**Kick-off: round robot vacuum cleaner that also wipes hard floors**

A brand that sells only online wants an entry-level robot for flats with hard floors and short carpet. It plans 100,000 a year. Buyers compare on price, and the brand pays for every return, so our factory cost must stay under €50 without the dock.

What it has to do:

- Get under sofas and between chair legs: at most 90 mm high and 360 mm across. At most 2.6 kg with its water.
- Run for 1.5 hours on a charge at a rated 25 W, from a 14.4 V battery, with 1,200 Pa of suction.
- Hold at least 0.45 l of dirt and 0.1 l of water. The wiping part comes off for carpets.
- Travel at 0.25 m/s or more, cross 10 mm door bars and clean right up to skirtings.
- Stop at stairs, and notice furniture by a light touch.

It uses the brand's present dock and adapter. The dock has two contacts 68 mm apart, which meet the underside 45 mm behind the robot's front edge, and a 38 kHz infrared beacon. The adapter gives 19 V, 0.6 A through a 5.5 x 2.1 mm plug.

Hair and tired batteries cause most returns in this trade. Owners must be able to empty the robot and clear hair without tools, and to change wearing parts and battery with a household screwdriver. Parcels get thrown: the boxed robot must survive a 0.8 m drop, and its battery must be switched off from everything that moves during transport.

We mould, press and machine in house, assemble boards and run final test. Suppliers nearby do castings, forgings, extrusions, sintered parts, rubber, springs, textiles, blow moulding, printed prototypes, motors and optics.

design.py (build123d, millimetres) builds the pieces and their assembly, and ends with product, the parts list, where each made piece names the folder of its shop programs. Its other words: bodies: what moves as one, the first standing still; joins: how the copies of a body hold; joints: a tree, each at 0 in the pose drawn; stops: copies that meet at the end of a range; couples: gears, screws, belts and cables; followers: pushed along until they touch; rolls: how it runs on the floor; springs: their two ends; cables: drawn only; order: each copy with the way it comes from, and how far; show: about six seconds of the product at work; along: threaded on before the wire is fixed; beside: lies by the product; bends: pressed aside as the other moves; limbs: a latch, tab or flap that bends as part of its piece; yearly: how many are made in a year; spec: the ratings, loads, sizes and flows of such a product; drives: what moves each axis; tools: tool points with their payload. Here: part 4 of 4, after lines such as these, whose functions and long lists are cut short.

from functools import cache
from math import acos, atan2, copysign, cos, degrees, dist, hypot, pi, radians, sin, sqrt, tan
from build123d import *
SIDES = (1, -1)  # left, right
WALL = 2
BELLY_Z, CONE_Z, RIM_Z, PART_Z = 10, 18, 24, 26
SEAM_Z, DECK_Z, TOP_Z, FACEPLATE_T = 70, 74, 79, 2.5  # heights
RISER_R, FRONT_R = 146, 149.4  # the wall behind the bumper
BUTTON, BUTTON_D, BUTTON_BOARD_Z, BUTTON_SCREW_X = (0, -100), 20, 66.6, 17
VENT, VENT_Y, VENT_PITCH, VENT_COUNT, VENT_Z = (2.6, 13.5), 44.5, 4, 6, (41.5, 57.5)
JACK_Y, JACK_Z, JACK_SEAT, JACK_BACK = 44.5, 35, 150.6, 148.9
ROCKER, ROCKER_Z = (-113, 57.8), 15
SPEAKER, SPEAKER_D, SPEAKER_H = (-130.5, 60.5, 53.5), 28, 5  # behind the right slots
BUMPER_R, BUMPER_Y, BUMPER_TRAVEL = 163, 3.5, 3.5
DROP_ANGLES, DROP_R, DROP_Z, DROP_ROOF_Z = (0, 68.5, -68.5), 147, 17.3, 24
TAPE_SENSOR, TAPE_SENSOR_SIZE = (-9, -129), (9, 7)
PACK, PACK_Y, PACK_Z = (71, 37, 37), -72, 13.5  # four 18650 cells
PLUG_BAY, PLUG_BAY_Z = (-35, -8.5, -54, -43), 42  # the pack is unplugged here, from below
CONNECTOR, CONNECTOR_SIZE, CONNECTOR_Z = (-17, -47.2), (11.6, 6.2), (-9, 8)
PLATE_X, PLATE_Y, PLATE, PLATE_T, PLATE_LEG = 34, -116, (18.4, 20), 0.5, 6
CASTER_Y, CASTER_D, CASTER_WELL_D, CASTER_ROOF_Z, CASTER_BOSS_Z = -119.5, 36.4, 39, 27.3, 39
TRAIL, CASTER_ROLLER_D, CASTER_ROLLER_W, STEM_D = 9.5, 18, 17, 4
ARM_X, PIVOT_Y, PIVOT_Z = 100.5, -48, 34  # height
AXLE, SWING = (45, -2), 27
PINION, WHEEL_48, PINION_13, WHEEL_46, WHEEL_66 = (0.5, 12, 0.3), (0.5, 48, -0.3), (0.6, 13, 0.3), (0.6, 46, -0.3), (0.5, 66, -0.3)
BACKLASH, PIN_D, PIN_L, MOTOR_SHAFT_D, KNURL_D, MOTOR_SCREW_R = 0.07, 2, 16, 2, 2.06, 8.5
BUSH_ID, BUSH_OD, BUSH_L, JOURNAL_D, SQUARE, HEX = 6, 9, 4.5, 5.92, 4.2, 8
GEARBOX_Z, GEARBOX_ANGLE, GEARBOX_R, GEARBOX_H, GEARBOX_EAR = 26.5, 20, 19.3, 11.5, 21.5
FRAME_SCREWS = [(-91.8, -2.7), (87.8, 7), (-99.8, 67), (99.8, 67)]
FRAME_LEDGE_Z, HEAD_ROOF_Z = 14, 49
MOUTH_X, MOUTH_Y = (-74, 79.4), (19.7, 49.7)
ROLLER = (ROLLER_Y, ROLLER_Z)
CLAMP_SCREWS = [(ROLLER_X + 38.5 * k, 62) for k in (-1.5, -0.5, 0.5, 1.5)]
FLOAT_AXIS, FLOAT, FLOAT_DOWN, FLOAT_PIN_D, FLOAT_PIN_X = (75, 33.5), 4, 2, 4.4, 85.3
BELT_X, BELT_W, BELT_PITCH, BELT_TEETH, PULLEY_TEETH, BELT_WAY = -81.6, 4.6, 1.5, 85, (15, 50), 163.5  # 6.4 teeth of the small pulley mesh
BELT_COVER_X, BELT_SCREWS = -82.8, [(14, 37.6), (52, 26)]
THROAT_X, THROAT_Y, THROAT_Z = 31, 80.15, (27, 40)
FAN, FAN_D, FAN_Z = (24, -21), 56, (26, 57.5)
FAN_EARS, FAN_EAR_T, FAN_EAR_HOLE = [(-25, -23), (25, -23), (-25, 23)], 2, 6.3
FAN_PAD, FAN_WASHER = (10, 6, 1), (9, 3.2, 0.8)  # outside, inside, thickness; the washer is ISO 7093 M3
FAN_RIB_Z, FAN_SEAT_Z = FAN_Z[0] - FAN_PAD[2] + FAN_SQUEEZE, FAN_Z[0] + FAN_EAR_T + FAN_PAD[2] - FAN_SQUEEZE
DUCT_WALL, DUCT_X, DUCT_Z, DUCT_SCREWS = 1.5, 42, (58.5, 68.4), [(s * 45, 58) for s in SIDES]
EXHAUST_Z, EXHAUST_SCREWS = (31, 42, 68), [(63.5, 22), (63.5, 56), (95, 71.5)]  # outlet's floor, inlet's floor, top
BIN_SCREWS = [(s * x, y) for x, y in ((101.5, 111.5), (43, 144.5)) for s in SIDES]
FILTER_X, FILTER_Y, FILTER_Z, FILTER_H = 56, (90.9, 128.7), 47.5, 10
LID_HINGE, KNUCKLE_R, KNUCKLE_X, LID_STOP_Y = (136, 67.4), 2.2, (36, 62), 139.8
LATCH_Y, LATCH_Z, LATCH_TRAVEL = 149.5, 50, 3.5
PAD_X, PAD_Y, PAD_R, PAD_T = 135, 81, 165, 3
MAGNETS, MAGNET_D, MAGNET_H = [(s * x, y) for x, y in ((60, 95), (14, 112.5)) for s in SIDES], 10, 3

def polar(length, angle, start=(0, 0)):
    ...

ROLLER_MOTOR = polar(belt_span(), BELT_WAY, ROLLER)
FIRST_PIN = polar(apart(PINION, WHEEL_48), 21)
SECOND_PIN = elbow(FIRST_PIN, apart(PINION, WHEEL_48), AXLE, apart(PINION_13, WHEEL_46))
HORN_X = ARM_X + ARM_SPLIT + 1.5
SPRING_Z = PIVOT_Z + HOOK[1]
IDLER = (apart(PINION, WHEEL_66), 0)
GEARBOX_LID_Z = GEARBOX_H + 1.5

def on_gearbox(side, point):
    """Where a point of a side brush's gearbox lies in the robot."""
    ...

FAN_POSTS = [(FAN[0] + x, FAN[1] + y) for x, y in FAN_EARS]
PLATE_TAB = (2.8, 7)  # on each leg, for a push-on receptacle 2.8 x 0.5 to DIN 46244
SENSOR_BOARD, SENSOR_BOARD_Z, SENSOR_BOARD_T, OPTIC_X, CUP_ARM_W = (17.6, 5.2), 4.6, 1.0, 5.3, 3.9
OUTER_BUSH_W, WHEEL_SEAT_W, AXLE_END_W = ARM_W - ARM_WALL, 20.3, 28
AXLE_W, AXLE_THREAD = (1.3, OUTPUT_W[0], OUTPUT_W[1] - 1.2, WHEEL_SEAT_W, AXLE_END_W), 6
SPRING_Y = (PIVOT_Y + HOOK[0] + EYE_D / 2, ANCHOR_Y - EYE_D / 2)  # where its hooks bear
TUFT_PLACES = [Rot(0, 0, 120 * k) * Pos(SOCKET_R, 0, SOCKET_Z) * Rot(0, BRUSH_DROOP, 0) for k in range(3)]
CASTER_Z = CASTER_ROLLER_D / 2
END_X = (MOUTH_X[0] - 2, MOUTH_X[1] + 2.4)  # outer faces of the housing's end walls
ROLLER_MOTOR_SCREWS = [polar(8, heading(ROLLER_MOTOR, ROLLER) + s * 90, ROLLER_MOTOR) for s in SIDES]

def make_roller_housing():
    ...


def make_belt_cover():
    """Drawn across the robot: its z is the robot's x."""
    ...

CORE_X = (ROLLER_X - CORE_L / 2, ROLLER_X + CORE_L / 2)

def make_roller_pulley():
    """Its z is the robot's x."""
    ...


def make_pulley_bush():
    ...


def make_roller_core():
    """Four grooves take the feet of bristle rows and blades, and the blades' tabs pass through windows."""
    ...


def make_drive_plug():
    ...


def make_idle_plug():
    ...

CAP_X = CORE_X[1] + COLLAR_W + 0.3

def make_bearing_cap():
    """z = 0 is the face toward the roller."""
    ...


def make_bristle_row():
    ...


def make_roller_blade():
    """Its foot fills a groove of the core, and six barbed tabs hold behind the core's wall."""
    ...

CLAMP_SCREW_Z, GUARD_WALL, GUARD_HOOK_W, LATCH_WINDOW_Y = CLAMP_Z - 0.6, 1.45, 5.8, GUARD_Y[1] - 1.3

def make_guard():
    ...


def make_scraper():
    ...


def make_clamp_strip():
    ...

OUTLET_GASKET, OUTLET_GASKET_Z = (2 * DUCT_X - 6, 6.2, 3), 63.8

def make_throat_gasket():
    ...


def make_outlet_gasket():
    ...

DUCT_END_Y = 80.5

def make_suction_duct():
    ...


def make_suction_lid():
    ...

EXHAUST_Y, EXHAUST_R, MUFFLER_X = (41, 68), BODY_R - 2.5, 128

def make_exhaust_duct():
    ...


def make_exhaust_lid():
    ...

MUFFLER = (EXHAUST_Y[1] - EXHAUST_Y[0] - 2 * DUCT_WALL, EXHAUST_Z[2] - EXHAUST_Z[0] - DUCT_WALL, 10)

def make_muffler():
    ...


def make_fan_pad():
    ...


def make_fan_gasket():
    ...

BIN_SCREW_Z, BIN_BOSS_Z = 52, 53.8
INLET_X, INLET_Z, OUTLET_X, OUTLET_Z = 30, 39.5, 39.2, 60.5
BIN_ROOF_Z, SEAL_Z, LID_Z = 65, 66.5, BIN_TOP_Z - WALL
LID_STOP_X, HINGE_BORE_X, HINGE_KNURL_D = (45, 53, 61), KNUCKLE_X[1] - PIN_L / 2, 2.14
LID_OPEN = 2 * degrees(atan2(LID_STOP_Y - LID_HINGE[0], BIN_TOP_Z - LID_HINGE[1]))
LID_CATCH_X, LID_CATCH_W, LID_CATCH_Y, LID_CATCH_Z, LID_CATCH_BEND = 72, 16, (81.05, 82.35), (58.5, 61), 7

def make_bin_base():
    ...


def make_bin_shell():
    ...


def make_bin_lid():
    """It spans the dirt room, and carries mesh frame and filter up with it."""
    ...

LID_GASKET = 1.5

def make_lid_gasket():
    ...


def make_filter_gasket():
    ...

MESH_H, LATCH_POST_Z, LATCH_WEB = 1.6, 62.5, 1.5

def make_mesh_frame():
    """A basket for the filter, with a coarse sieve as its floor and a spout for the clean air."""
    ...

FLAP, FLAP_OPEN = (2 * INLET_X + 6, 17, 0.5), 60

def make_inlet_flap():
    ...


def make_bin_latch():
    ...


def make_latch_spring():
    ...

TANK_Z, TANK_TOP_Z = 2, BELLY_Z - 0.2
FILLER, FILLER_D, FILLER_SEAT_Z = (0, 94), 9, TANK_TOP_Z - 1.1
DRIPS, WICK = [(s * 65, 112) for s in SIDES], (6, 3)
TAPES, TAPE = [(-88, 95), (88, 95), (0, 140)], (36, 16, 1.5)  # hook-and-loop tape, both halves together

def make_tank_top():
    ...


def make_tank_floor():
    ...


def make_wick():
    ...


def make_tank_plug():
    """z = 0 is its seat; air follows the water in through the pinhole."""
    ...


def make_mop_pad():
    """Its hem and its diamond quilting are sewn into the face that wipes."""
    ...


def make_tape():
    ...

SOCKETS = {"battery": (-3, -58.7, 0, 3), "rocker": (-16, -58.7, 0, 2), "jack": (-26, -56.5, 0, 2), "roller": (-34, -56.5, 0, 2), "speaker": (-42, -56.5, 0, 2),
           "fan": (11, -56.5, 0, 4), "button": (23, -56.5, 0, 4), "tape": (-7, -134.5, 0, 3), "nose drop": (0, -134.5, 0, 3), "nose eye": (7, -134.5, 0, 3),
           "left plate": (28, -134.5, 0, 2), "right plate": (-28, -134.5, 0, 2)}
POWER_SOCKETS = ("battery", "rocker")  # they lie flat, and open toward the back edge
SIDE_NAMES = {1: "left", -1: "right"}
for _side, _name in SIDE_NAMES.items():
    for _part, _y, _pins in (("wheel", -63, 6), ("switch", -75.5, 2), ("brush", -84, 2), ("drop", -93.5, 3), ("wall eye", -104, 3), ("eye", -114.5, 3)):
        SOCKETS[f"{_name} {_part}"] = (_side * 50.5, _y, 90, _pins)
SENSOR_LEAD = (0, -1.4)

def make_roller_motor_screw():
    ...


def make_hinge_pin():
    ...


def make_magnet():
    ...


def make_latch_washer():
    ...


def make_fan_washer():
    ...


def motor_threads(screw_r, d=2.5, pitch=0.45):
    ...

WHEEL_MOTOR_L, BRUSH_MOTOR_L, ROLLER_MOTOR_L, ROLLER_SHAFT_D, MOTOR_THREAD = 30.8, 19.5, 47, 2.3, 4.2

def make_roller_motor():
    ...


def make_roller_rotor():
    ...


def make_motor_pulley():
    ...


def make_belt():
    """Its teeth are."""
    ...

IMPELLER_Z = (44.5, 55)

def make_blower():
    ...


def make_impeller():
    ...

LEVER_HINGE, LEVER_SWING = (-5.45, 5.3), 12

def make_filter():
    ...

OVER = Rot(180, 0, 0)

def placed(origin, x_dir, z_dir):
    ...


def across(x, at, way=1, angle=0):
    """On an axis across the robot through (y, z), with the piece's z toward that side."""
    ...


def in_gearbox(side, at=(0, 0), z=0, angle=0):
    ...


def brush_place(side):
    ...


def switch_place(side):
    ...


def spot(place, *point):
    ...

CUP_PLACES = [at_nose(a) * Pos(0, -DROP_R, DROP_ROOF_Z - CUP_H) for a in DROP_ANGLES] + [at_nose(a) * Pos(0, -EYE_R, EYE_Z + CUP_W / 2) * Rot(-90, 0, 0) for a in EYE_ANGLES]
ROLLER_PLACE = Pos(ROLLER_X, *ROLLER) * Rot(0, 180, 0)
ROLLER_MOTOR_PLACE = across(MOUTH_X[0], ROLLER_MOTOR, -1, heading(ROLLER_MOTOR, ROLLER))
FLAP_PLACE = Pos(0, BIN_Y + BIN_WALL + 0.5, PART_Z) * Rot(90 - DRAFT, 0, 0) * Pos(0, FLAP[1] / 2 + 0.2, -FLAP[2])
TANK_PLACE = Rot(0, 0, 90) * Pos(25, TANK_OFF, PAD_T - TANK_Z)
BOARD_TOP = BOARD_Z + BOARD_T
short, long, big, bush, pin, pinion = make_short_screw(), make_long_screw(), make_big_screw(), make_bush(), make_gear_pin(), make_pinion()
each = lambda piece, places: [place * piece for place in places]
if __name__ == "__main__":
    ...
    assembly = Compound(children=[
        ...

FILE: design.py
        *each(short, [Pos(*at, BELLY_Z + WALL) * OVER for at in FRAME_SCREWS]),  # Frame screw
        Location() * make_roller_housing(),  # Roller housing-1
        placed((0, THROAT_Y, sum(THROAT_Z) / 2), (1, 0, 0), (0, 1, 0)) * make_throat_gasket(),  # Throat gasket-1
        ROLLER_MOTOR_PLACE * make_roller_motor(),  # Roller motor-1
        ROLLER_MOTOR_PLACE * make_roller_rotor(),  # Roller rotor-1
        ROLLER_MOTOR_PLACE * make_motor_pulley(),  # Motor pulley-1
        *each(make_roller_motor_screw(), [across(END_X[0], at, -1) for at in ROLLER_MOTOR_SCREWS]),  # Roller motor screw
        across(0, (0, 0)) * make_belt(),  # Belt-1
        across(END_X[0], ROLLER) * make_pulley_bush(),  # Pulley bush-1
        across(0, ROLLER) * make_roller_pulley(),  # Roller pulley-1
        across(0, (0, 0)) * make_belt_cover(),  # Belt cover-1
        across(BELT_COVER_X - BUSH_L, ROLLER) * bush,  # Bush
        *each(short, [across(BELT_COVER_X - 1.5, at, -1) for at in BELT_SCREWS]),  # Belt screw
        ROLLER_PLACE * make_roller_core(),  # Roller core-1
        across(CORE_X[0], ROLLER, -1) * make_drive_plug(),  # Drive plug-1
        across(CORE_X[1], ROLLER) * make_idle_plug(),  # Idle plug-1
        across(CAP_X, ROLLER) * make_bearing_cap(),  # Bearing cap-1
        *each(make_bristle_row(), [ROLLER_PLACE * Rot(a, 0, 0) for a in (0, 180)]),  # Bristle row
        *each(make_roller_blade(), [ROLLER_PLACE * Rot(a, 0, 0) for a in (90, 270)]),  # Roller blade
        Location() * make_guard(),  # Guard-1
        Location() * make_scraper(),  # Scraper-1
        Location() * make_clamp_strip(),  # Clamp strip-1
        *each(short, [Pos(*at, CLAMP_SCREW_Z) * OVER for at in CLAMP_SCREWS]),  # Clamp screw
        Pos(*FAN) * make_blower(),  # Blower-1
        Pos(*FAN) * make_impeller(),  # Impeller-1
        *each(make_fan_pad(), [Pos(*at, z) for z in (FAN_Z[0] - FAN_PAD[2], FAN_Z[0] + FAN_EAR_T) for at in FAN_POSTS]),  # Fan pad
        *each(make_fan_washer(), [Pos(*at, FAN_SEAT_Z) for at in FAN_POSTS]),  # Fan washer
        *each(big, [Pos(*at, FAN_SEAT_Z + FAN_WASHER[2]) for at in FAN_POSTS]),  # Fan screw
        Pos(*FAN, FAN_Z[1]) * make_fan_gasket(),  # Fan gasket-1
        Location() * make_suction_duct(),  # Suction duct-1
        Location() * make_suction_lid(),  # Suction lid-1
        Location() * make_exhaust_duct(),  # Exhaust duct-1
        Location() * make_exhaust_lid(),  # Exhaust lid-1
        across(MUFFLER_X, (sum(EXHAUST_Y) / 2, EXHAUST_Z[2] - MUFFLER[1] / 2)) * make_muffler(),  # Muffler-1
        *each(long, [Pos(*at, DUCT_Z[1] + DUCT_WALL) for at in DUCT_SCREWS] + [Pos(*at, EXHAUST_Z[2] + DUCT_WALL) for at in EXHAUST_SCREWS]),  # Duct screw
        placed((0, DUCT_END_Y, OUTLET_GASKET_Z), (1, 0, 0), (0, 1, 0)) * make_outlet_gasket(),  # Outlet gasket-1
        Location() * make_bin_base(),  # Bin base-1
        Location() * make_bin_shell(),  # Bin shell-1
        *each(long, [Pos(*at, BIN_SCREW_Z) * OVER for at in BIN_SCREWS]),  # Bin screw
        FLAP_PLACE * make_inlet_flap(),  # Inlet flap-1
        Location() * make_mesh_frame(),  # Mesh frame-1
        Pos(0, 0, FILTER_Z + MESH_H) * make_filter(),  # Filter-1
        Pos(0, sum(FILTER_Y) / 2, FILTER_Z + MESH_H + 5) * make_filter_gasket(),  # Filter gasket-1
        Location() * make_bin_lid(),  # Bin lid-1
        Pos(0, 0, LID_Z - LID_GASKET) * make_lid_gasket(),  # Lid gasket-1
        *each(make_hinge_pin(), [across(s * (HINGE_BORE_X + 0.5), LID_HINGE, s) for s in SIDES]),  # Hinge pin
        Location() * make_bin_latch(),  # Bin latch-1
        Pos(0, LATCH_Y, LATCH_Z) * make_latch_spring(),  # Latch spring-1
        Pos(0, LATCH_Y, LATCH_POST_Z) * make_latch_washer(),  # Latch washer-1
        Pos(0, LATCH_Y, LATCH_POST_Z + 0.5) * short,  # Latch screw-1
        TANK_PLACE * make_tank_top(),  # Tank top-1
        TANK_PLACE * make_tank_floor(),  # Tank floor-1
        TANK_PLACE * Pos(*FILLER, FILLER_SEAT_Z) * make_tank_plug(),  # Tank plug-1
        *each(make_wick(), [TANK_PLACE * Pos(*at, TANK_Z) for at in DRIPS]),  # Wick
        *each(make_magnet(), [Pos(*at, BELLY_Z + 1) for at in MAGNETS] + [TANK_PLACE * Pos(*at, TANK_TOP_Z - MAGNET_H) for at in MAGNETS]),  # Magnet
        *each(make_tape(), [TANK_PLACE * Pos(*at, TANK_Z + TAPE[2] / 2) for at in TAPES]),  # Hook tape
        *each(make_tape(), [TANK_PLACE * Pos(*at, TANK_Z) for at in TAPES]),  # Loop tape
        TANK_PLACE * Pos(0, 0, TANK_Z - PAD_T) * make_mop_pad(),  # Mop pad-1
    ])


# ---------------------------------------------------------------- the product

X, Y, UP = [1, 0, 0], [0, 1, 0], [0, 0, 1]
RIGHT, AHEAD, DOWN = [-1, 0, 0], [0, -1, 0], [0, 0, -1]
BLACK, GLOSS, GREY, WHITE = "#1b1b1d plastic", "#0c0c0e plastic", "#55575b plastic", "#e8e6dc plastic"


def made(name, material, finish, **more):
    return {name: {"folder": name.lower().replace(" ", "_"), "material": material, "finish": finish, **more}}


def unit(name, material, finish, grams, **more):
    return {"bought": name, "material": material, "finish": finish, "grams": grams, **more}


def copies(name, *numbers):
    return [f"{name}-{n}" for n in numbers]


def first(*names):
    return [f"{name}-1" for name in names]


def nth(side, name, each=1, before=0):
    """That side's copies of a piece of which each side has so many."""
    start = before + (side < 0) * each
    return copies(name, *range(start + 1, start + each + 1))


def one(side, name, before=0):
    return nth(side, name, 1, before)[0]


def handed(side, name):
    return f"{SIDE_NAMES[side].title()} {name}-1"


def put(what, way=None, travel=None, **more):
    return {"put": [what] if isinstance(what, str) else what, **({"from": way, "travel": travel} if way else {}), **more}


def group(name, *steps):
    return {"group": name, "steps": list(steps)}


def hinge(name, on, at, axis, **more):
    return {"name": name, "type": "hinge", "on": on, "moves": name, "at": list(at), "axis": axis, **more}


def slide(name, on, at, axis, travel, **more):
    return {"name": name, "type": "slide", "on": on, "moves": name, "at": list(at), "axis": axis, "range": [0, travel], **more}


def mesh(follows, drive, small, large, between):
    return {"follows": follows, "drive": drive, "ratio": -large[1] / small[1], "between": between}


WHEEL_MOTOR = "DC motor RF-370 12 V 2 W 5600 rpm with Hall encoder and knurled shaft"
BRUSH_MOTOR = "DC motor RF-500TB 12 V 1 W 5000 rpm with knurled shaft"
ROLLER_MOTOR_NAME = "DC motor RS-395 14.4 V 7 W 4800 rpm"
BLOWER = "brushless motor with centrifugal fan (blower) 14.4 V 15 W 15000 rpm 1200 Pa, ball bearings, speed signal"
MICROSWITCH = "subminiature microswitch with lever 30 V 0.1 A"
CONNECTOR_NAME = "wire-to-wire connector Molex Micro-Fit 3.0 with panel ears, 3 poles, 8.5 A"
HOOK_AND_LOOP = f"hook-and-loop tape {TAPE[1]} x {TAPE[0]}"
TACT = "tact switch 6 x 6 x 4.3 12 V 50 mA"

pieces = {}
for _name in ("Chassis", "Bumper", "Bumper strip", "Battery cover", "Left wheel cover", "Right wheel cover", "Left arm case", "Right arm case", "Left arm lid", "Right arm lid", "Wheel",
              "Brush case", "Brush lid", "Head frame", "Roller housing", "Belt cover", "Roller core", "Drive plug", "Guard", "Clamp strip", "Bin base", "Bin shell", "Sensor cup"):
    pieces |= made(_name, "ABS", BLACK)
for _name in ("Top shell", "Suction duct", "Suction lid", "Exhaust duct", "Exhaust lid", "Bin lid", "Tank top", "Tank floor"):
    pieces |= made(_name, "ABS", GREY)
for _name, _material, _finish in (
        ("Faceplate", "ABS", GLOSS), ("Button", "PC", GREY), ("Bumper window", "PC", "#1c0f1e plastic"), ("Rubbing strip", "rubber EPDM", "black rubber"),
        ("Label", "PET", "#8e9094 plastic"), ("Charging plate", "brass C260", "nickel"), ("Pinion", "brass C360", "brass"), ("Bush", "sintered bronze", "bronze"),
        ("First gear", "acetal (POM)", WHITE), ("Second gear", "PA6", WHITE), ("Axle gear", "acetal (POM)", WHITE), ("Brush idler", "PA6", WHITE), ("Brush gear", "acetal (POM)", WHITE),
        ("Tyre", "TPE", "#3a3b3e rubber"), ("Wheel spring", "spring steel", "steel"), ("Latch spring", "stainless steel 304", "stainless steel"), ("Brush hub", "TPU", BLACK),
        ("Felt washer", "felt", "dark grey felt"), ("Caster fork", "acetal (POM)", BLACK), ("Caster roller", "PA6", BLACK), ("Caster stem", "cold-heading steel C10C", "zinc steel"),
        ("Idle plug", "PA6", BLACK), ("Pulley bush", "sintered bronze", "bronze"),
        ("Roller pulley", "acetal (POM)", BLACK), ("Bearing cap", "acetal (POM)", BLACK), ("Roller blade", "rubber NR", "black rubber"), ("Scraper", "rubber NR", "black rubber"),
        ("Throat gasket", "foam", "dark grey foam"), ("Outlet gasket", "foam", "dark grey foam"), ("Fan gasket", "foam", "dark grey foam"), ("Muffler", "foam", "dark grey foam"),
        ("Button foam", "foam", "dark grey foam"), ("Filter gasket", "foam", "dark grey foam"), ("Lid gasket", "foam", "dark grey foam"), ("Wick", "felt", "white felt"),
        ("Fan pad", "rubber", "black rubber"), ("Inlet flap", "rubber", "black rubber"), ("Mesh frame", "PP", GREY), ("Bin latch", "acetal (POM)", GREY),
        ("Tank plug", "silicone", "grey rubber"), ("Mop pad", "fabric", "#8fa3d6 fabric"), ("Main board", "FR4", "green"), ("Button board", "FR4", "green"), ("Sensor board", "FR4", "green")):
    pieces |= made(_name, _material, _finish)
pieces |= made("Bumper leaf", "stainless spring steel 301", "stainless steel", flexible=True)
pieces |= made("Axle", "cold-heading steel C10C", "zinc steel", threads=[{"male": False, "d": 2.5, "pitch": 0.45, "from": [0, 0, AXLE_END_W], "to": [0, 0, AXLE_END_W - AXLE_THREAD]}])
# The metric screws of motors and wheels are bought with a locking patch
for _size, _names in {
        "TAPPING 2.2x6.5": ("Button screw", "Strip screw", "Leaf screw", "Battery screw", "Board screw", "Outer cover screw", "Frame screw", "Belt screw", "Clamp screw", "Latch screw"),
        "TAPPING 2.2x9.5": ("Cover screw", "Arm screw", "Gearbox screw", "Duct screw", "Bin screw"), "TAPPING 2.9x9.5": ("Fan screw",),
        "ISO7045 M2.5x4": ("Brush motor screw",), "ISO7045 M2.5x5": ("Roller motor screw",), "ISO7045 M2.5x6": ("Wheel screw",), "ISO7045 M3x5": ("Wheel motor screw",),
        "MAGNET 10x3": ("Magnet",), "ISO2338 2x16": ("Gear pin",), "ISO2338 2.5x24": ("Caster pin",), "DIN6799 3.2": ("Caster clip",),
        "ISO7089 M3": ("Latch washer",), "SWITCH rocker": ("Rocker switch",), "JACK 5.5x2.1": ("Charging socket",), "ISO4035 M8x1": ("Socket nut",)}.items():
    pieces |= {name: {"bought": _size, **({"finish": "zinc steel"} if _size.startswith("TAPPING") else {})} for name in _names}
pieces |= {
    "Case screw": {"bought": "TAPPING 2.9x9.5", "finish": "blackened steel"},
    "Hinge pin": unit("stainless hinge pin 2 x 16, knurled at one end", "stainless steel 304", "stainless steel", 0.4),
    "Fan washer": unit("large washer ISO 7093 M3, 3.2 x 9 x 0.8", "steel", "zinc steel", 0.35),
    "Wheel motor": unit(WHEEL_MOTOR, "steel", "zinc steel", 42, threads=motor_threads(MOTOR_SCREW_R, 3, 0.5)),
    "Wheel rotor": unit(WHEEL_MOTOR, "steel", "steel", 14),
    "Brush motor": unit(BRUSH_MOTOR, "steel", "zinc steel", 31, threads=motor_threads(MOTOR_SCREW_R)),
    "Brush rotor": unit(BRUSH_MOTOR, "steel", "steel", 14),
    "Roller motor": unit(ROLLER_MOTOR_NAME, "steel", "zinc steel", 68, threads=motor_threads(8)),
    "Roller rotor": unit(ROLLER_MOTOR_NAME, "steel", "steel", 30),
    "Motor pulley": unit(f"timing pulley 1.5GT {PULLEY_TEETH[0]} teeth with two flanges, bore 2.3", "brass", "brass", 1.6),
    "Belt": unit(f"toothed belt 1.5GT, {BELT_TEETH} teeth, {BELT_W} wide", "rubber", "black rubber", 0.6),
    "Blower": unit(BLOWER, "PBT-GF30", GREY, 85),
    "Impeller": unit(BLOWER, "PBT-GF30", BLACK, 25),
    "Battery": unit("lithium-ion battery pack 4S1P 18650 14.4 V 3000 mAh with protection board and thermistor", "PVC", "#2f6fd0 plastic", 200),
    "Battery socket": unit(CONNECTOR_NAME, "PA6", BLACK, 1.2),
    "Battery plug": unit(CONNECTOR_NAME, "PA6", BLACK, 0.8),
    "Dock receiver": unit("infrared receiver TSOP38238 38 kHz 3.3 V", "PC", BLACK, 0.3),
    "Speaker": unit("speaker 28 mm 8 ohm 1 W", "steel", BLACK, 6),
    "Tape sensor": unit("linear Hall sensor module 3.3 V, potted", "PA6", BLACK, 0.5),
    "Wheel switch": unit(MICROSWITCH, "PBT-GF30", BLACK, 0.5),
    "Switch lever": unit(MICROSWITCH, "stainless steel 304", "stainless steel", 0.2),
    "Bumper switch": unit("slotted optical switch ITR9608 3.3 V", "PC", BLACK, 0.7),
    "Tact switch": unit(TACT, "PA6", BLACK, 0.2),
    "Tact plunger": unit(TACT, "PA6", BLACK, 0.05),
    "Tuft": unit("nylon bristle tuft 0.15 mm x 58", "PA6", "#a9a9a4 plastic", 0.3, flexible=True),
    "Bristle row": unit("nylon strip brush 9 high x 134, on a back 3 wide", "PA6", "#202022 plastic", 1.8, flexible=True),
    "Hook tape": unit(HOOK_AND_LOOP, "fabric", "white fabric", 0.2),
    "Loop tape": unit(HOOK_AND_LOOP, "fabric", "white fabric", 0.2),
    "Filter": unit("pleated HEPA filter 107.5 x 33.5 x 10 in an ABS frame with pull tabs", "ABS", WHITE, 12),
}

BIN = first("Bin base", "Bin shell", "Inlet flap", "Latch washer", "Latch screw", "Latch spring") + copies("Bin screw", 1, 2, 3, 4) + copies("Magnet", 1, 2, 3, 4) + copies("Hinge pin", 1, 2)
TANK = first("Tank top", "Tank floor", "Tank plug", "Mop pad") + copies("Wick", 1, 2) + copies("Magnet", 5, 6, 7, 8) + copies("Hook tape", 1, 2, 3) + copies("Loop tape", 1, 2, 3)
bodies = {
    "chassis": ["Chassis-1"],
    "bumper": first("Bumper", "Bumper window", "Rubbing strip", "Bumper strip") + copies("Strip screw", *range(1, 7)),
    "button": first("Button", "Button foam", "Tact plunger"),
    "caster": first("Caster fork", "Caster stem", "Caster clip", "Caster pin"),
    "caster roller": first("Caster roller"),
    "head": first("Roller housing", "Throat gasket", "Roller motor", "Belt", "Belt cover", "Pulley bush", "Bearing cap", "Guard", "Scraper", "Clamp strip")
            + ["Bush-7", *copies("Roller motor screw", 1, 2), *copies("Belt screw", 1, 2), *copies("Clamp screw", 1, 2, 3, 4)],
    "roller": first("Roller pulley", "Roller core", "Drive plug", "Idle plug") + copies("Bristle row", 1, 2) + copies("Roller blade", 1, 2),
    "roller rotor": first("Roller rotor", "Motor pulley"),
    "fan": first("Impeller"),
    "bin": BIN, "bin lid": first("Bin lid", "Lid gasket", "Mesh frame", "Filter", "Filter gasket"), "bin latch": first("Bin latch"),
}
BIN_OUT = 85
BIN_TAKEN, LID_FREED = {"bin latch": LATCH_TRAVEL, "bin": BIN_OUT}, {f"{side} catch": LID_CATCH_BEND for side in SIDE_NAMES.values()}
joints = [
    # Struck on one side, the bumper also turns a little, so that only that side's flag trips
    slide("bumper", "chassis", (0, -FRONT_R, 45), Y, BUMPER_TRAVEL),
    # The foam gives about 0.6 before the switch clicks
    slide("button", "chassis", (*BUTTON, DECK_Z), DOWN, 0.3, holds_by=first("Tact switch", "Tact plunger")),
    hinge("caster", "chassis", (0, CASTER_Y, 33), UP),
    hinge("caster roller", "caster", (0, CASTER_Y + TRAIL, CASTER_Z), X),
    # The floor carries the head; it sinks to its rests over a hollow, or when the robot is lifted
    hinge("head", "chassis", (0, *FLOAT_AXIS), RIGHT, range=[-FLOAT_DOWN, FLOAT], holds_by="load", lifted=True),
    hinge("roller", "head", (0, *ROLLER), X),
    hinge("roller rotor", "head", (MOUTH_X[0], *ROLLER_MOTOR), X),
    hinge("fan", "chassis", (*FAN, IMPELLER_Z[0]), DOWN),
    slide("bin", "chassis", (0, 110, PART_Z), Y, BIN_OUT, comes_out=True, after={"bin latch": LATCH_TRAVEL}),
    slide("bin latch", "bin", (0, LATCH_Y, 60), DOWN, LATCH_TRAVEL),
    hinge("bin lid", "bin", (0, *LID_HINGE), RIGHT, range=[0, LID_OPEN], after=BIN_TAKEN | LID_FREED, holds_by=first("Bin lid", "Bin shell")),
]
stops = [
    {"joint": "bumper", "at": 0, "between": first("Bumper strip", "Chassis")},
    {"joint": "bumper", "at": BUMPER_TRAVEL, "between": first("Bumper strip", "Chassis")},
    {"joint": "button", "at": 0, "between": first("Button", "Top shell")},
    {"joint": "button", "at": 0.3, "between": first("Tact plunger", "Tact switch")},
    {"joint": "head", "at": -FLOAT_DOWN, "between": first("Roller housing", "Head frame")},
    {"joint": "head", "at": FLOAT, "between": first("Roller housing", "Chassis")},
    {"joint": "bin latch", "at": 0, "between": first("Bin latch", "Latch washer")},
    {"joint": "bin latch", "at": LATCH_TRAVEL, "between": first("Bin latch", "Bin shell")},
    {"joint": "bin lid", "at": 0, "between": first("Bin lid", "Bin shell")},
    {"joint": "bin lid", "at": LID_OPEN, "between": first("Bin lid", "Bin shell")},
]
# The air lifts the flap, which is glued along its top; at rest it keeps the dirt in the bin
FLAP_ROOT = INLET_Z - PART_Z - FLAP[1] / 2 - 0.2
limbs = [{"name": "flap", "of": "Inlet flap-1", "box": [[-FLAP[0], -FLAP[1], -1], [FLAP[0], FLAP_ROOT, 2]], "at": list(spot(FLAP_PLACE, 0, FLAP_ROOT, 0)), "axis": X, "range": [0, FLAP_OPEN]}]
limbs += [{"name": f"{side} catch", "of": "Bin lid-1", "box": [[s * LID_CATCH_X - LID_CATCH_W, 78, 50], [s * LID_CATCH_X + LID_CATCH_W, LID_CATCH_Y[1] + 0.2, LID_Z - 0.5]],
           "at": [s * LID_CATCH_X, sum(LID_CATCH_Y) / 2, LID_Z - 0.5], "axis": RIGHT, "range": [0, LID_CATCH_BEND], "after": BIN_TAKEN} for s, side in SIDE_NAMES.items()]
couples = [{"follows": "roller rotor", "drive": "roller", "between": first("Motor pulley", "Roller pulley"), "belt": "Belt-1"}]
# Roller: 13.3 mN m x 3.33 x 0.9. Wheels: 2.5 mN m x 56.6 x 0.73. Side brushes: 1.3 mN m x 30.25 x 0.8.
drives = [{"joint": "roller", "by": first("Roller motor", "Roller rotor"), "rated": 0.04, "peak": 0.12, "speed": 7500},
          {"joint": "fan", "by": first("Blower", "Impeller"), "rated": 0.006, "peak": 0.012, "speed": 90000}]
springs = [{"copy": "Latch spring-1", "from": ["bin", [0, LATCH_Y, LATCH_Z]], "to": ["bin latch", [0, LATCH_Y, LATCH_POST_Z - LATCH_WEB]]}]
joins = [[*first(a, b), how] for a, b, how in (
    ("Faceplate", "Top shell", "glue"), ("Button foam", "Button", "glue"), ("Tact switch", "Button board", "solder"),
    ("Bumper window", "Bumper", "glue"), ("Rubbing strip", "Bumper", "glue"), ("Label", "Battery cover", "glue"),
    ("Rocker switch", "Chassis", "snap"), ("Battery socket", "Chassis", "snap"), ("Tape sensor", "Chassis", "press"), ("Caster stem", "Caster fork", "press"), ("Caster pin", "Caster fork", "snap"),
    ("Throat gasket", "Roller housing", "glue"), ("Motor pulley", "Roller rotor", "press"), ("Drive plug", "Roller core", "glue"), ("Idle plug", "Roller core", "glue"),
    ("Pulley bush", "Roller housing", "press"), ("Guard", "Roller housing", "snap"), ("Guard", "Belt cover", "snap"),
    ("Fan gasket", "Blower", "glue"), ("Suction lid", "Suction duct", "weld"), ("Muffler", "Exhaust duct", "glue"),
    ("Mesh frame", "Bin lid", "snap"), ("Filter gasket", "Filter", "glue"), ("Filter gasket", "Mesh frame", "press"), ("Lid gasket", "Bin lid", "glue"), ("Bin base", "Bin shell", "glue"),
    ("Outlet gasket", "Suction duct", "glue"), ("Inlet flap", "Bin shell", "glue"),
    ("Tank top", "Tank floor", "weld"), ("Tank plug", "Tank top", "press"))]
joins += [["Bush-7", "Belt cover-1", "press"]] + [[pin, "Bin shell-1", "press"] for pin in copies("Hinge pin", 1, 2)]
joins += [[row, "Roller core-1", "glue"] for row in copies("Bristle row", 1, 2)] + [[blade, "Roller core-1", "snap"] for blade in copies("Roller blade", 1, 2)]
joins += [[f"Magnet-{n}", "Bin base-1" if n < 5 else "Tank top-1", "glue"] for n in range(1, 9)] + [[wick, "Tank floor-1", "press"] for wick in copies("Wick", 1, 2)]
joins += [[tape, "Tank floor-1", "glue"] for tape in copies("Hook tape", 1, 2, 3)] + [[tape, "Mop pad-1", "sew"] for tape in copies("Loop tape", 1, 2, 3)]
joins += [[receiver, "Main board-1", "solder"] for receiver in copies("Dock receiver", 1, 2, 3, 4)]
CUPS = range(1, len(CUP_PLACES) + 1)
# Hot melt holds each sensor's board and lead in its cup; the top shell shuts in the obstacle sensors and the speaker
joins += [[f"Sensor cup-{n}", "Chassis-1", "snap"] for n in CUPS[:len(DROP_ANGLES)]] + [[f"Sensor board-{n}", f"Sensor cup-{n}", "glue"] for n in CUPS]
followers, modules, fitting = [], [], []

for s, side in SIDE_NAMES.items():
    out, back, arm, case, lid = [s, 0, 0], [-s, 0, 0], f"{side} arm", handed(s, "arm case"), handed(s, "arm lid")
    pins, bushes, tufts = nth(s, "Gear pin", 2), nth(s, "Bush", 2), nth(s, "Tuft", 3)
    brush_pin, brush_bush, brush_pinion = one(s, "Gear pin", 4), one(s, "Bush", 4), one(s, "Pinion", 2)
    on_axis = lambda at: (s * (ARM_X + 8), PIVOT_Y + at[0], PIVOT_Z + at[1])
    bodies |= {
        arm: [case, lid, one(s, "Wheel motor"), *nth(s, "Arm screw", 3), *nth(s, "Wheel motor screw", 2), *pins, *bushes],
        f"{side} wheel": [one(s, name) for name in ("Tyre", "Wheel", "Axle", "Axle gear", "Wheel screw")],
        f"{side} second gear": [one(s, "Second gear")], f"{side} first gear": [one(s, "First gear")], f"{side} wheel rotor": [one(s, "Wheel rotor"), one(s, "Pinion")],
        f"{side} brush": [*(one(s, name) for name in ("Brush hub", "Brush gear", "Felt washer")), *tufts],
        f"{side} brush idler": [one(s, "Brush idler")], f"{side} brush rotor": [one(s, "Brush rotor"), brush_pinion], f"{side} switch": [one(s, "Switch lever")]}
    joints += [hinge(arm, "chassis", on_axis((0, 0)), RIGHT, range=[0, SWING], lifted=True)]
    joints += [hinge(f"{side} {name}", arm, on_axis(at), X) for name, at in (("wheel", AXLE), ("second gear", SECOND_PIN), ("first gear", FIRST_PIN), ("wheel rotor", (0, 0)))]
    joints += [hinge(f"{side} {name}", "chassis", (*on_gearbox(s, at), GEARBOX_Z), [0, 0, -s]) for name, at in (("brush", (0, 0)), ("brush idler", IDLER), ("brush rotor", (0, 0)))]
    joints += [hinge(f"{side} switch", "chassis", spot(switch_place(s), *LEVER_HINGE, 0), [0, 0, s], range=[0, LEVER_SWING])]
    followers += [{"joint": f"{side} switch", "between": [one(s, "Switch lever"), case], "toward": -1}]
    stops += [{"joint": arm, "at": at, "between": [case, "Chassis-1"]} for at in (0, SWING)]
    couples += [mesh(f"{side} second gear", f"{side} wheel", PINION_13, WHEEL_46, [one(s, "Second gear"), one(s, "Axle gear")]),
                mesh(f"{side} first gear", f"{side} second gear", PINION, WHEEL_48, [one(s, "First gear"), one(s, "Second gear")]),
                mesh(f"{side} wheel rotor", f"{side} first gear", PINION, WHEEL_48, [one(s, "Pinion"), one(s, "First gear")]),
                mesh(f"{side} brush idler", f"{side} brush", PINION, WHEEL_66, [one(s, "Brush idler"), one(s, "Brush gear")]),
                mesh(f"{side} brush rotor", f"{side} brush idler", PINION, WHEEL_66, [brush_pinion, one(s, "Brush idler")])]
    drives += [{"joint": f"{side} wheel", "by": [one(s, "Wheel motor"), one(s, "Wheel rotor")], "rated": 0.1, "peak": 0.3, "speed": 510},
               {"joint": f"{side} brush", "by": [one(s, "Brush motor"), one(s, "Brush rotor")], "rated": 0.03, "peak": 0.1, "speed": 900}]
    springs += [{"copy": one(s, "Wheel spring"), "from": [arm, [s * HORN_X, SPRING_Y[0], SPRING_Z]], "to": ["chassis", [s * HORN_X, SPRING_Y[1], SPRING_Z]]}]
    joins += [[*pair, "press"] for pair in ((pins[0], case), (pins[1], lid), (bushes[0], lid), (bushes[1], case), (one(s, "Pinion"), one(s, "Wheel rotor")), (brush_pinion, one(s, "Brush rotor")),
                                            (brush_pin, one(s, "Brush case")), (brush_bush, one(s, "Brush case")))]
    joins += [[one(s, "Tyre"), one(s, "Wheel"), "overmould"], [one(s, "Bumper switch"), "Main board-1", "solder"]]
    joins += [[one(s, "Charging plate"), "Chassis-1", "snap"]]  # its barbs plough through the slots and bite above them
    joins += [[one(s, "Wheel switch"), "Chassis-1", "press"]] + [[one(s, "Brush hub"), tuft, "overmould"] for tuft in tufts]
    joins += [[one(s, "Brush hub"), one(s, "Brush gear"), "snap"]]
    modules += [
        group(f"{side} case", put(case), put(bushes[1], out, 8)),
        group(f"{side} tyre", put(one(s, "Wheel")), put(one(s, "Tyre"), out, 25)),
        group(arm, put(lid), put([bushes[0], pins[1]], out, 20), put([one(s, "Wheel motor"), one(s, "Wheel rotor")], back, 15), put(nth(s, "Wheel motor screw", 2), out, 12),
              *(put(one(s, name), out, 20) for name in ("Pinion", "First gear", "Second gear", "Axle")), put(pins[0], out, 20), put(one(s, "Axle gear"), out, 22),
              put(f"@{side} case", out, 30), put(nth(s, "Arm screw", 3), back, 15), put(f"@{side} tyre", out, 25), put(one(s, "Wheel screw"), out, 15)),
        group(f"{side} brush motor", put(one(s, "Brush lid")), put([one(s, "Brush motor"), one(s, "Brush rotor")], UP, 12), put(nth(s, "Brush motor screw", 2), DOWN, 10), put(brush_pinion, DOWN, 8)),
        group(f"{side} gearbox", put(one(s, "Brush case")), put([brush_bush, brush_pin], UP, 20), put(one(s, "Brush gear"), UP, 30), put(one(s, "Brush idler"), UP, 15),
              put(f"@{side} brush motor", UP, 12)),
        group(f"{side} brush", put(one(s, "Brush hub")), *(put(tuft, list((brush_place(s) * place).x_axis.direction), 10) for tuft, place in zip(tufts, TUFT_PLACES)))]
    fitting += [put(f"@{arm}", DOWN, 65), put(handed(s, "wheel cover"), DOWN, 30), put([*nth(s, "Cover screw", 2), one(s, "Outer cover screw")], DOWN, 18), put(one(s, "Wheel spring"), UP, 18),
                put([one(s, "Wheel switch"), one(s, "Switch lever")], UP, 18), put(f"@{side} gearbox", UP, 55), put(nth(s, "Gearbox screw", 2), UP, 45)]

modules += [group(f"sensor {n}", put(f"Sensor cup-{n}"), put(f"Sensor board-{n}", list(place.z_axis.direction), 6)) for n, place in zip(CUPS, CUP_PLACES)]
modules += [
    group("caster roller", put("Caster roller-1"), put("Caster pin-1", X, 25)),
    group("caster", put("Caster fork-1"), put("Caster stem-1", DOWN, 40), put("@caster roller", DOWN, 20)),
    group("roller", put("Roller core-1"), put("Bristle row-1", DOWN, 10), put("Bristle row-2", UP, 10), put("Roller blade-1", AHEAD, 12), put("Roller blade-2", Y, 12),
          put("Drive plug-1", RIGHT, 10), put("Idle plug-1", X, 10), put("Bearing cap-1", X, 12)),
    group("belt", put("Belt-1"), put("Motor pulley-1", path=[[0, *polar(-25, BELT_WAY)], [-10, 0, 0]])),
    group("belt cover", put("Belt cover-1"), put("Bush-7", X, 12)),
    group("head", put("Roller housing-1"), put(first("Roller motor", "Roller rotor"), X, 12), put(copies("Roller motor screw", 1, 2), RIGHT, 10),
          put("Pulley bush-1", RIGHT, 12), put("@roller", DOWN, 32), put("Roller pulley-1", RIGHT, 15), put("@belt", RIGHT, 12),
          put("@belt cover", RIGHT, 15), put(copies("Belt screw", 1, 2), RIGHT, 12), put("Throat gasket-1", Y, 8), put("Head frame-1", DOWN, 25)),
    group("guard", put("Guard-1"), put("Scraper-1", DOWN, 10), put("Clamp strip-1", DOWN, 10), put(copies("Clamp screw", 1, 2, 3, 4), DOWN, 12)),
    group("suction duct", put("Suction duct-1"), put("Suction lid-1", UP, 8), put("Outlet gasket-1", Y, 8)),
    group("main board", put("Main board-1"), put(copies("Bumper switch", 1, 2), UP, 8), put(copies("Dock receiver", 1, 2, 3, 4), DOWN, 8)),
    group("filter", put("Filter-1"), put("Filter gasket-1", UP, 8)),
    group("basket", put("Mesh frame-1"), put("@filter", UP, 22)),
    group("bin lid", put("Bin lid-1"), put("Lid gasket-1", DOWN, 16), put("@basket", DOWN, 18)),
    group("bin base", put("Bin base-1"), put(copies("Magnet", 1, 2, 3, 4), UP, 50)),
    group("bin", put("Bin shell-1"), put("Inlet flap-1", path=[[0, 1, 0], [0, 0, -22]]), put("@bin base", DOWN, 35), put(copies("Bin screw", 1, 2, 3, 4), DOWN, 58),
          *(put(name, UP, 28) for name in [*first("Latch spring", "Bin latch", "Latch washer", "Latch screw"), "@bin lid"]), put("Hinge pin-1", X, 35), put("Hinge pin-2", RIGHT, 35)),
    group("button board", put("Button board-1"), put(first("Tact switch", "Tact plunger"), UP, 6)),
    group("top", put("Top shell-1"), put("Faceplate-1", UP, 6), put("Button-1", DOWN, 12), put("Button foam-1", DOWN, 12), put("@button board", DOWN, 12), put(copies("Button screw", 1, 2), DOWN, 12)),
    group("bumper", put("Bumper-1"), put("Bumper window-1", AHEAD, 10), put("Rubbing strip-1", AHEAD, 10)),
    group("battery cover", put("Battery cover-1"), put("Label-1", DOWN, 4)),
    group("tank", put("Tank floor-1"), put("Tank top-1", UP, 8), put(["Tank plug-1", *copies("Magnet", 5, 6, 7, 8)], UP, 8), put(copies("Wick", 1, 2), DOWN, 6),
          *(put([f"Hook tape-{n}", f"Loop tape-{n}"], DOWN, 5) for n in (1, 2, 3)), put("Mop pad-1", DOWN, 5))]
order = [
    *modules, put("Chassis-1"), put(copies("Charging plate", 1, 2), DOWN, 12), put("Rocker switch-1", DOWN, 28), put("Charging socket-1", RIGHT, 20),
    put("Socket nut-1", path=[[12, 0, 0], [0, 0, 45]]), put(first("Speaker", "Tape sensor", "Battery socket"), UP, 45),
    put("@caster", DOWN, 40), put("Caster clip-1", path=[[-7, 0, 0], [0, 0, 35]]), *fitting, put("@head", DOWN, 40), put(copies("Frame screw", 1, 2, 3, 4), DOWN, 12),
    *(put(f"@sensor {n}", DOWN if n <= len(DROP_ANGLES) else UP, 22) for n in CUPS), put("Exhaust duct-1", UP, 45), put("Muffler-1", UP, 42),
    put(copies("Fan pad", 1, 2, 3), UP, 50), put(first("Blower", "Impeller"), UP, 50), put(copies("Fan pad", 4, 5, 6), UP, 50),
    *(put(f"{name}-{n}", UP, 55) for n in (1, 2, 3) for name in ("Fan washer", "Fan screw")), put("Fan gasket-1", UP, 18),
    put("Exhaust lid-1", UP, 18), put("@suction duct", UP, 18), put(copies("Duct screw", *range(1, 6)), UP, 22),
    put("@main board", UP, 20), put(copies("Board screw", 1, 2, 3, 4), UP, 22), put("@bin", Y, BIN_OUT), put("@top", UP, 20), put(copies("Case screw", *range(1, 7)), DOWN, 60),
    put(copies("Bumper leaf", 1, 2), AHEAD, 10), put(copies("Leaf screw", 1, 2), AHEAD, 12), put("@bumper", AHEAD, 165), put("Bumper strip-1", DOWN, 18),
    put(copies("Strip screw", *range(1, 7)), DOWN, 22), put("Battery plug-1", DOWN, 28), put("Battery-1", DOWN, 45),
    put("@battery cover", DOWN, 8), put(copies("Battery screw", 1, 2), DOWN, 12), put("@guard", DOWN, 22),
    put(copies("Felt washer", 1, 2), DOWN, 14), put("@left brush", DOWN, 14), put("@right brush", DOWN, 14), put("@tank", UP, 30)]

TWO, THREE, FOUR = "red black", "red black white", "red black white yellow"
RUN_Z, PLUG_Z, ROOF_RUN_Z = 71.6, 64, HEAD_ROOF_Z + WALL + 3  # under the deck, inside a plug, over the head's roof
POWER_Y, POWER_Z = -30, BOARD_TOP + 2.6  # the straight way into the flat sockets

def bundle(d, colours, *corners, on="chassis", carried=1):
    """Wires, one of each colour, by way of these corners; so many of their first points move with the body named."""
    colours = colours.split()
    spread = d / 2 / sin(pi / len(colours)) if len(colours) > 1 else 0
    points = [Vector(p) for p in corners]
    ways = [(b - a).normalized() for a, b in zip(points, points[1:])]
    aside = Plane(points[0], z_dir=ways[0]).x_dir
    middle = [(points[0], ways[0], aside)]
    for corner, before, after in zip(points[1:], ways, ways[1:]):
        angle = before.get_angle(after)
        back = (3.1 * d + spread) * tan(radians(angle) / 2)
        middle.append((corner - before * back, before, aside))
        aside = aside.rotate(Axis((0, 0, 0), before.cross(after)), angle)
        middle.append((corner + after * back, after, aside))
    middle.append((points[-1], ways[-1], aside))
    listed = lambda v: [round(c, 2) for c in v]
    course = lambda angle: [[on if k < carried else "chassis", listed(at + aside.rotate(Axis((0, 0, 0), way), angle) * spread), listed(way)] for k, (at, way, aside) in enumerate(middle)]
    return [{"d": d, "finish": f"{colour} plastic", "through": course(360 * k / len(colours))} for k, colour in enumerate(colours)]


def lead(d, colours, socket, *corners, pin=0, **more):
    """A bundle that ends in its keyed plug on the main board."""
    x, y, turn, _ = SOCKETS[socket]
    plug = polar(pin, turn, (x, y))
    if socket in POWER_SOCKETS:
        return bundle(d, colours, *corners, (plug[0], POWER_Y, POWER_Z), (*plug, POWER_Z), **more)
    return bundle(d, colours, *corners, (*plug, RUN_Z), (*plug, PLUG_Z), **more)


def risen(point, z=RUN_Z):
    return (*point[:2], z)


def sensor_lead(number, socket, reach, *corners):
    """From the holes in a sensor's board; it first runs straight out of the cup."""
    at = lambda z: spot(CUP_PLACES[number], SENSOR_LEAD[0], -SENSOR_LEAD[1], SENSOR_BOARD_Z + SENSOR_BOARD_T + z)
    return lead(0.7, THREE, socket, at(0), at(reach), *(corners or [risen(at(reach))]))


# Rails
#   14.4 V: the pack, 2 A running and 4.3 A with every motor at its limit; its plug in the battery bay, lead "battery" (20 AWG, Micro-Fit, with the thermistor's wire), a 5 A fuse,
#     then the rocker switch (leads "rocker"), which cuts every drive
#   19 V, 0.6 A: the dock by the leads "left plate" and "right plate", or the adapter by "jack". A CN3704 charges from it with 0.5 A up to 16.8 V, without the controller, and wakes a flat pack
#   3.3 V, 0.8 A: an AP63203 on the main board, fed from either of these, for controller, gyroscope, Wi-Fi, voice, sensors and encoders
# Motors; the 12 V ones get their voltage by PWM
#   wheels: a DRV8870 each, limited to 0.44 A; six-core leads "left wheel" and "right wheel" carry the Hall encoders too
#   roller: a DRV8870 that drives one way, limited to 1.5 A; lead "roller", whose red wire is on pin 1, the plus, and turns the motor clockwise as seen from its shaft
#   side brushes (0.3 A): an AO3400A each, over a shunt by which the controller stops a jammed one; leads "left brush" and "right brush"
#   fan: its own driver, 1.1 A; four-core lead "fan" with PWM and speed signal
# Sensors, each on an input of the STM32
#   three drop sensors ("... drop") and five obstacle sensors ("... eye"): one AO3400A pulses their emitters, and the dark reading is subtracted, so that glare reads as no floor
#   boundary tape ("tape"), lifted wheels ("... switch"), start button ("button", with a loop that lets the top shell lie beside the robot)
#   the bumper's two light barriers and the four receivers for dock and remote control sit on the board
#   speaker: a PAM8302, lead "speaker"
leads = [
    bundle(1.5, THREE, (-30, PACK_Y + PACK[1] / 2, 36), (-30, CONNECTOR[1], 36), (-30, CONNECTOR[1], 16), (*CONNECTOR, 16), (*CONNECTOR, PLUG_BAY_Z + CONNECTOR_Z[0] - 7)),
    lead(1.5, THREE, "battery", (*CONNECTOR, PLUG_BAY_Z + CONNECTOR_Z[1]), (*CONNECTOR, 56), (CONNECTOR[0], POWER_Y, 56)),
    lead(1.1, TWO, "jack", (13 - JACK_SEAT, JACK_Y, JACK_Z), (-126, JACK_Y, JACK_Z), (-126, JACK_Y, ROOF_RUN_Z), (-104, 42, ROOF_RUN_Z), (-50, -4, ROOF_RUN_Z), (-26, -42, ROOF_RUN_Z),
         (-26, -42, RUN_Z)),
    lead(0.8, TWO, "speaker", (SPEAKER[0] + 0.1, SPEAKER[1], 63), (-95, SPEAKER[1], 63), (-70, 10, 63), (-42, -44, RUN_Z)),
    lead(1, FOUR, "fan", (*polar(17, 236, FAN), 34), (*polar(33, 236, FAN), 34), (*polar(33, 236, FAN), RUN_Z)),
    lead(0.7, FOUR, "button", (0, BUTTON[1] + 12, 69.7), (0, -78, 69.7), (36, -68, RUN_Z), (36, 25, RUN_Z), (23, 25, RUN_Z)),
    lead(0.7, THREE, "tape", (*TAPE_SENSOR, CASTER_ROOF_Z + WALL + 3.5), (*TAPE_SENSOR, 40), (-10, -141.3, 48), (-10, -141.3, RUN_Z)),
    sensor_lead(0, "nose drop", 9, (-1, -141.3, 42), (-1, -141.3, RUN_Z)),
    sensor_lead(3, "nose eye", 6, (7, -141.4, 63), (7, -141.4, RUN_Z))]
for s, side in SIDE_NAMES.items():
    colour, mirrored = ("red", "black")[s < 0], lambda *points: [(s * x, y, z) for x, y, z in points]
    blade, tab = (ROCKER[0], ROCKER[1] + s * 3.5, ROCKER_Z + 17.1), spot(ROLLER_MOTOR_PLACE, 0, s * 10, -ROLLER_MOTOR_L - 4)
    riser = (-18, tab[1])
    leads += [
        lead(1.6, "red", "rocker", blade, risen(blade, ROOF_RUN_Z), (-46 + s, 0.5 + s, ROOF_RUN_Z), pin=s * 1.5),
        lead(1.4, ("black", "red")[s < 0], "roller", tab, (*riser, tab[2]), (*riser, 66), (s - 34, -44, RUN_Z), pin=s, on="head", carried=3),
        lead(0.9, f"{FOUR} blue green", f"{side} wheel", *mirrored((66.4, -42, 41.4), (66.4, -42, 45.5), (72, -35.5, 52), (72, -35.5, RUN_Z)), on=f"{side} arm"),
        lead(1.4, colour, f"{side} plate", *mirrored((PLATE_X + 9, PLATE_Y, BELLY_Z - PLATE_T + PLATE_LEG + PLATE_TAB[1]), (PLATE_X + 9, PLATE_Y, 30), (35, -139.6, 48), (35, -139.6, RUN_Z))),
        sensor_lead(1 + (s < 0), f"{side} drop", 40, *mirrored((112, -76, RUN_Z))),
        sensor_lead(4 + (s < 0), f"{side} eye", 7), sensor_lead(6 + (s < 0), f"{side} wall eye", 7)]
    for pole, colour in zip(SIDES, TWO.split()):
        tab = spot(in_gearbox(s, z=GEARBOX_LID_Z) * OVER, 9, -3 * s * pole, -BRUSH_MOTOR_L - 2.5)
        leads.append(lead(1.2, colour, f"{side} brush", tab, risen(tab), pin=-pole))
        tab = spot(switch_place(s), -2.5 - 2.5 * pole, -4.8, 0)
        leads.append(lead(0.8, colour, f"{side} switch", tab, (tab[0], tab[1] + 3, tab[2]), (tab[0], tab[1] + 3, RUN_Z), (s * 70, pole - 72, RUN_Z), pin=pole))
cables = [wire for wires in leads for wire in wires]

product = {
    "name": "Robot vacuum cleaner",
    "yearly": 100000,
    "pieces": pieces, "bodies": bodies, "joins": joins, "joints": joints, "stops": stops, "couples": couples, "followers": followers, "limbs": limbs,
    "drives": drives, "springs": springs, "cables": cables, "order": order,
    # The bumper bends its leaves, the rising head presses its gasket, and a hanging tyre bends the bristles that lie in its way
    "bends": [[leaf, "Bumper-1"] for leaf in copies("Bumper leaf", 1, 2)] + [first("Throat gasket", "Bin shell")] + [["Tuft-3", "Tyre-1"], ["Tuft-5", "Tyre-2"], ["Tuft-5", "Wheel-2"]],
    "rolls": {"along": AHEAD, "wheels": [["left wheel", "Tyre-1"], ["right wheel", "Tyre-2"], ["caster roller", "Caster roller-1"]]},
    "beside": TANK,  # in use its magnets hold it under the bin
    "tools": [{"on": "Bin base-1", "at": [0, 115, 30], "payload_kg": 0.15}],
    "show": [
        {"move": {"roll": 330, "left brush": 1080, "right brush": 1080, "roller": 2160, "fan": 3600}, "seconds": 2.4, "steady": True},
        {"move": {"bumper": BUMPER_TRAVEL, "head": FLOAT}, "seconds": 0.3},
        {"move": {"roll": 200, "bumper": 0, "head": 0, "caster": 180, "left brush": 1620, "right brush": 1620, "roller": 3240, "fan": 5400}, "seconds": 1.2},
        {"move": {"bin latch": LATCH_TRAVEL}, "seconds": 0.3},
        {"move": {"bin": BIN_OUT}, "seconds": 1},
        {"move": LID_FREED, "seconds": 0.2},
        {"move": {"bin lid": LID_OPEN}, "seconds": 0.8}],
    "spec": {"grams": 2300, "volts": 14.4, "watts": 25, "run_hours": 1.5,
             "flows": [{"of": "air", "bar": 0.012, "in": [0, 51, 26], "out": [147, VENT_Y + 2 * VENT_PITCH, VENT_Z[1]], "open": {"flap": FLAP_OPEN}}]},
}
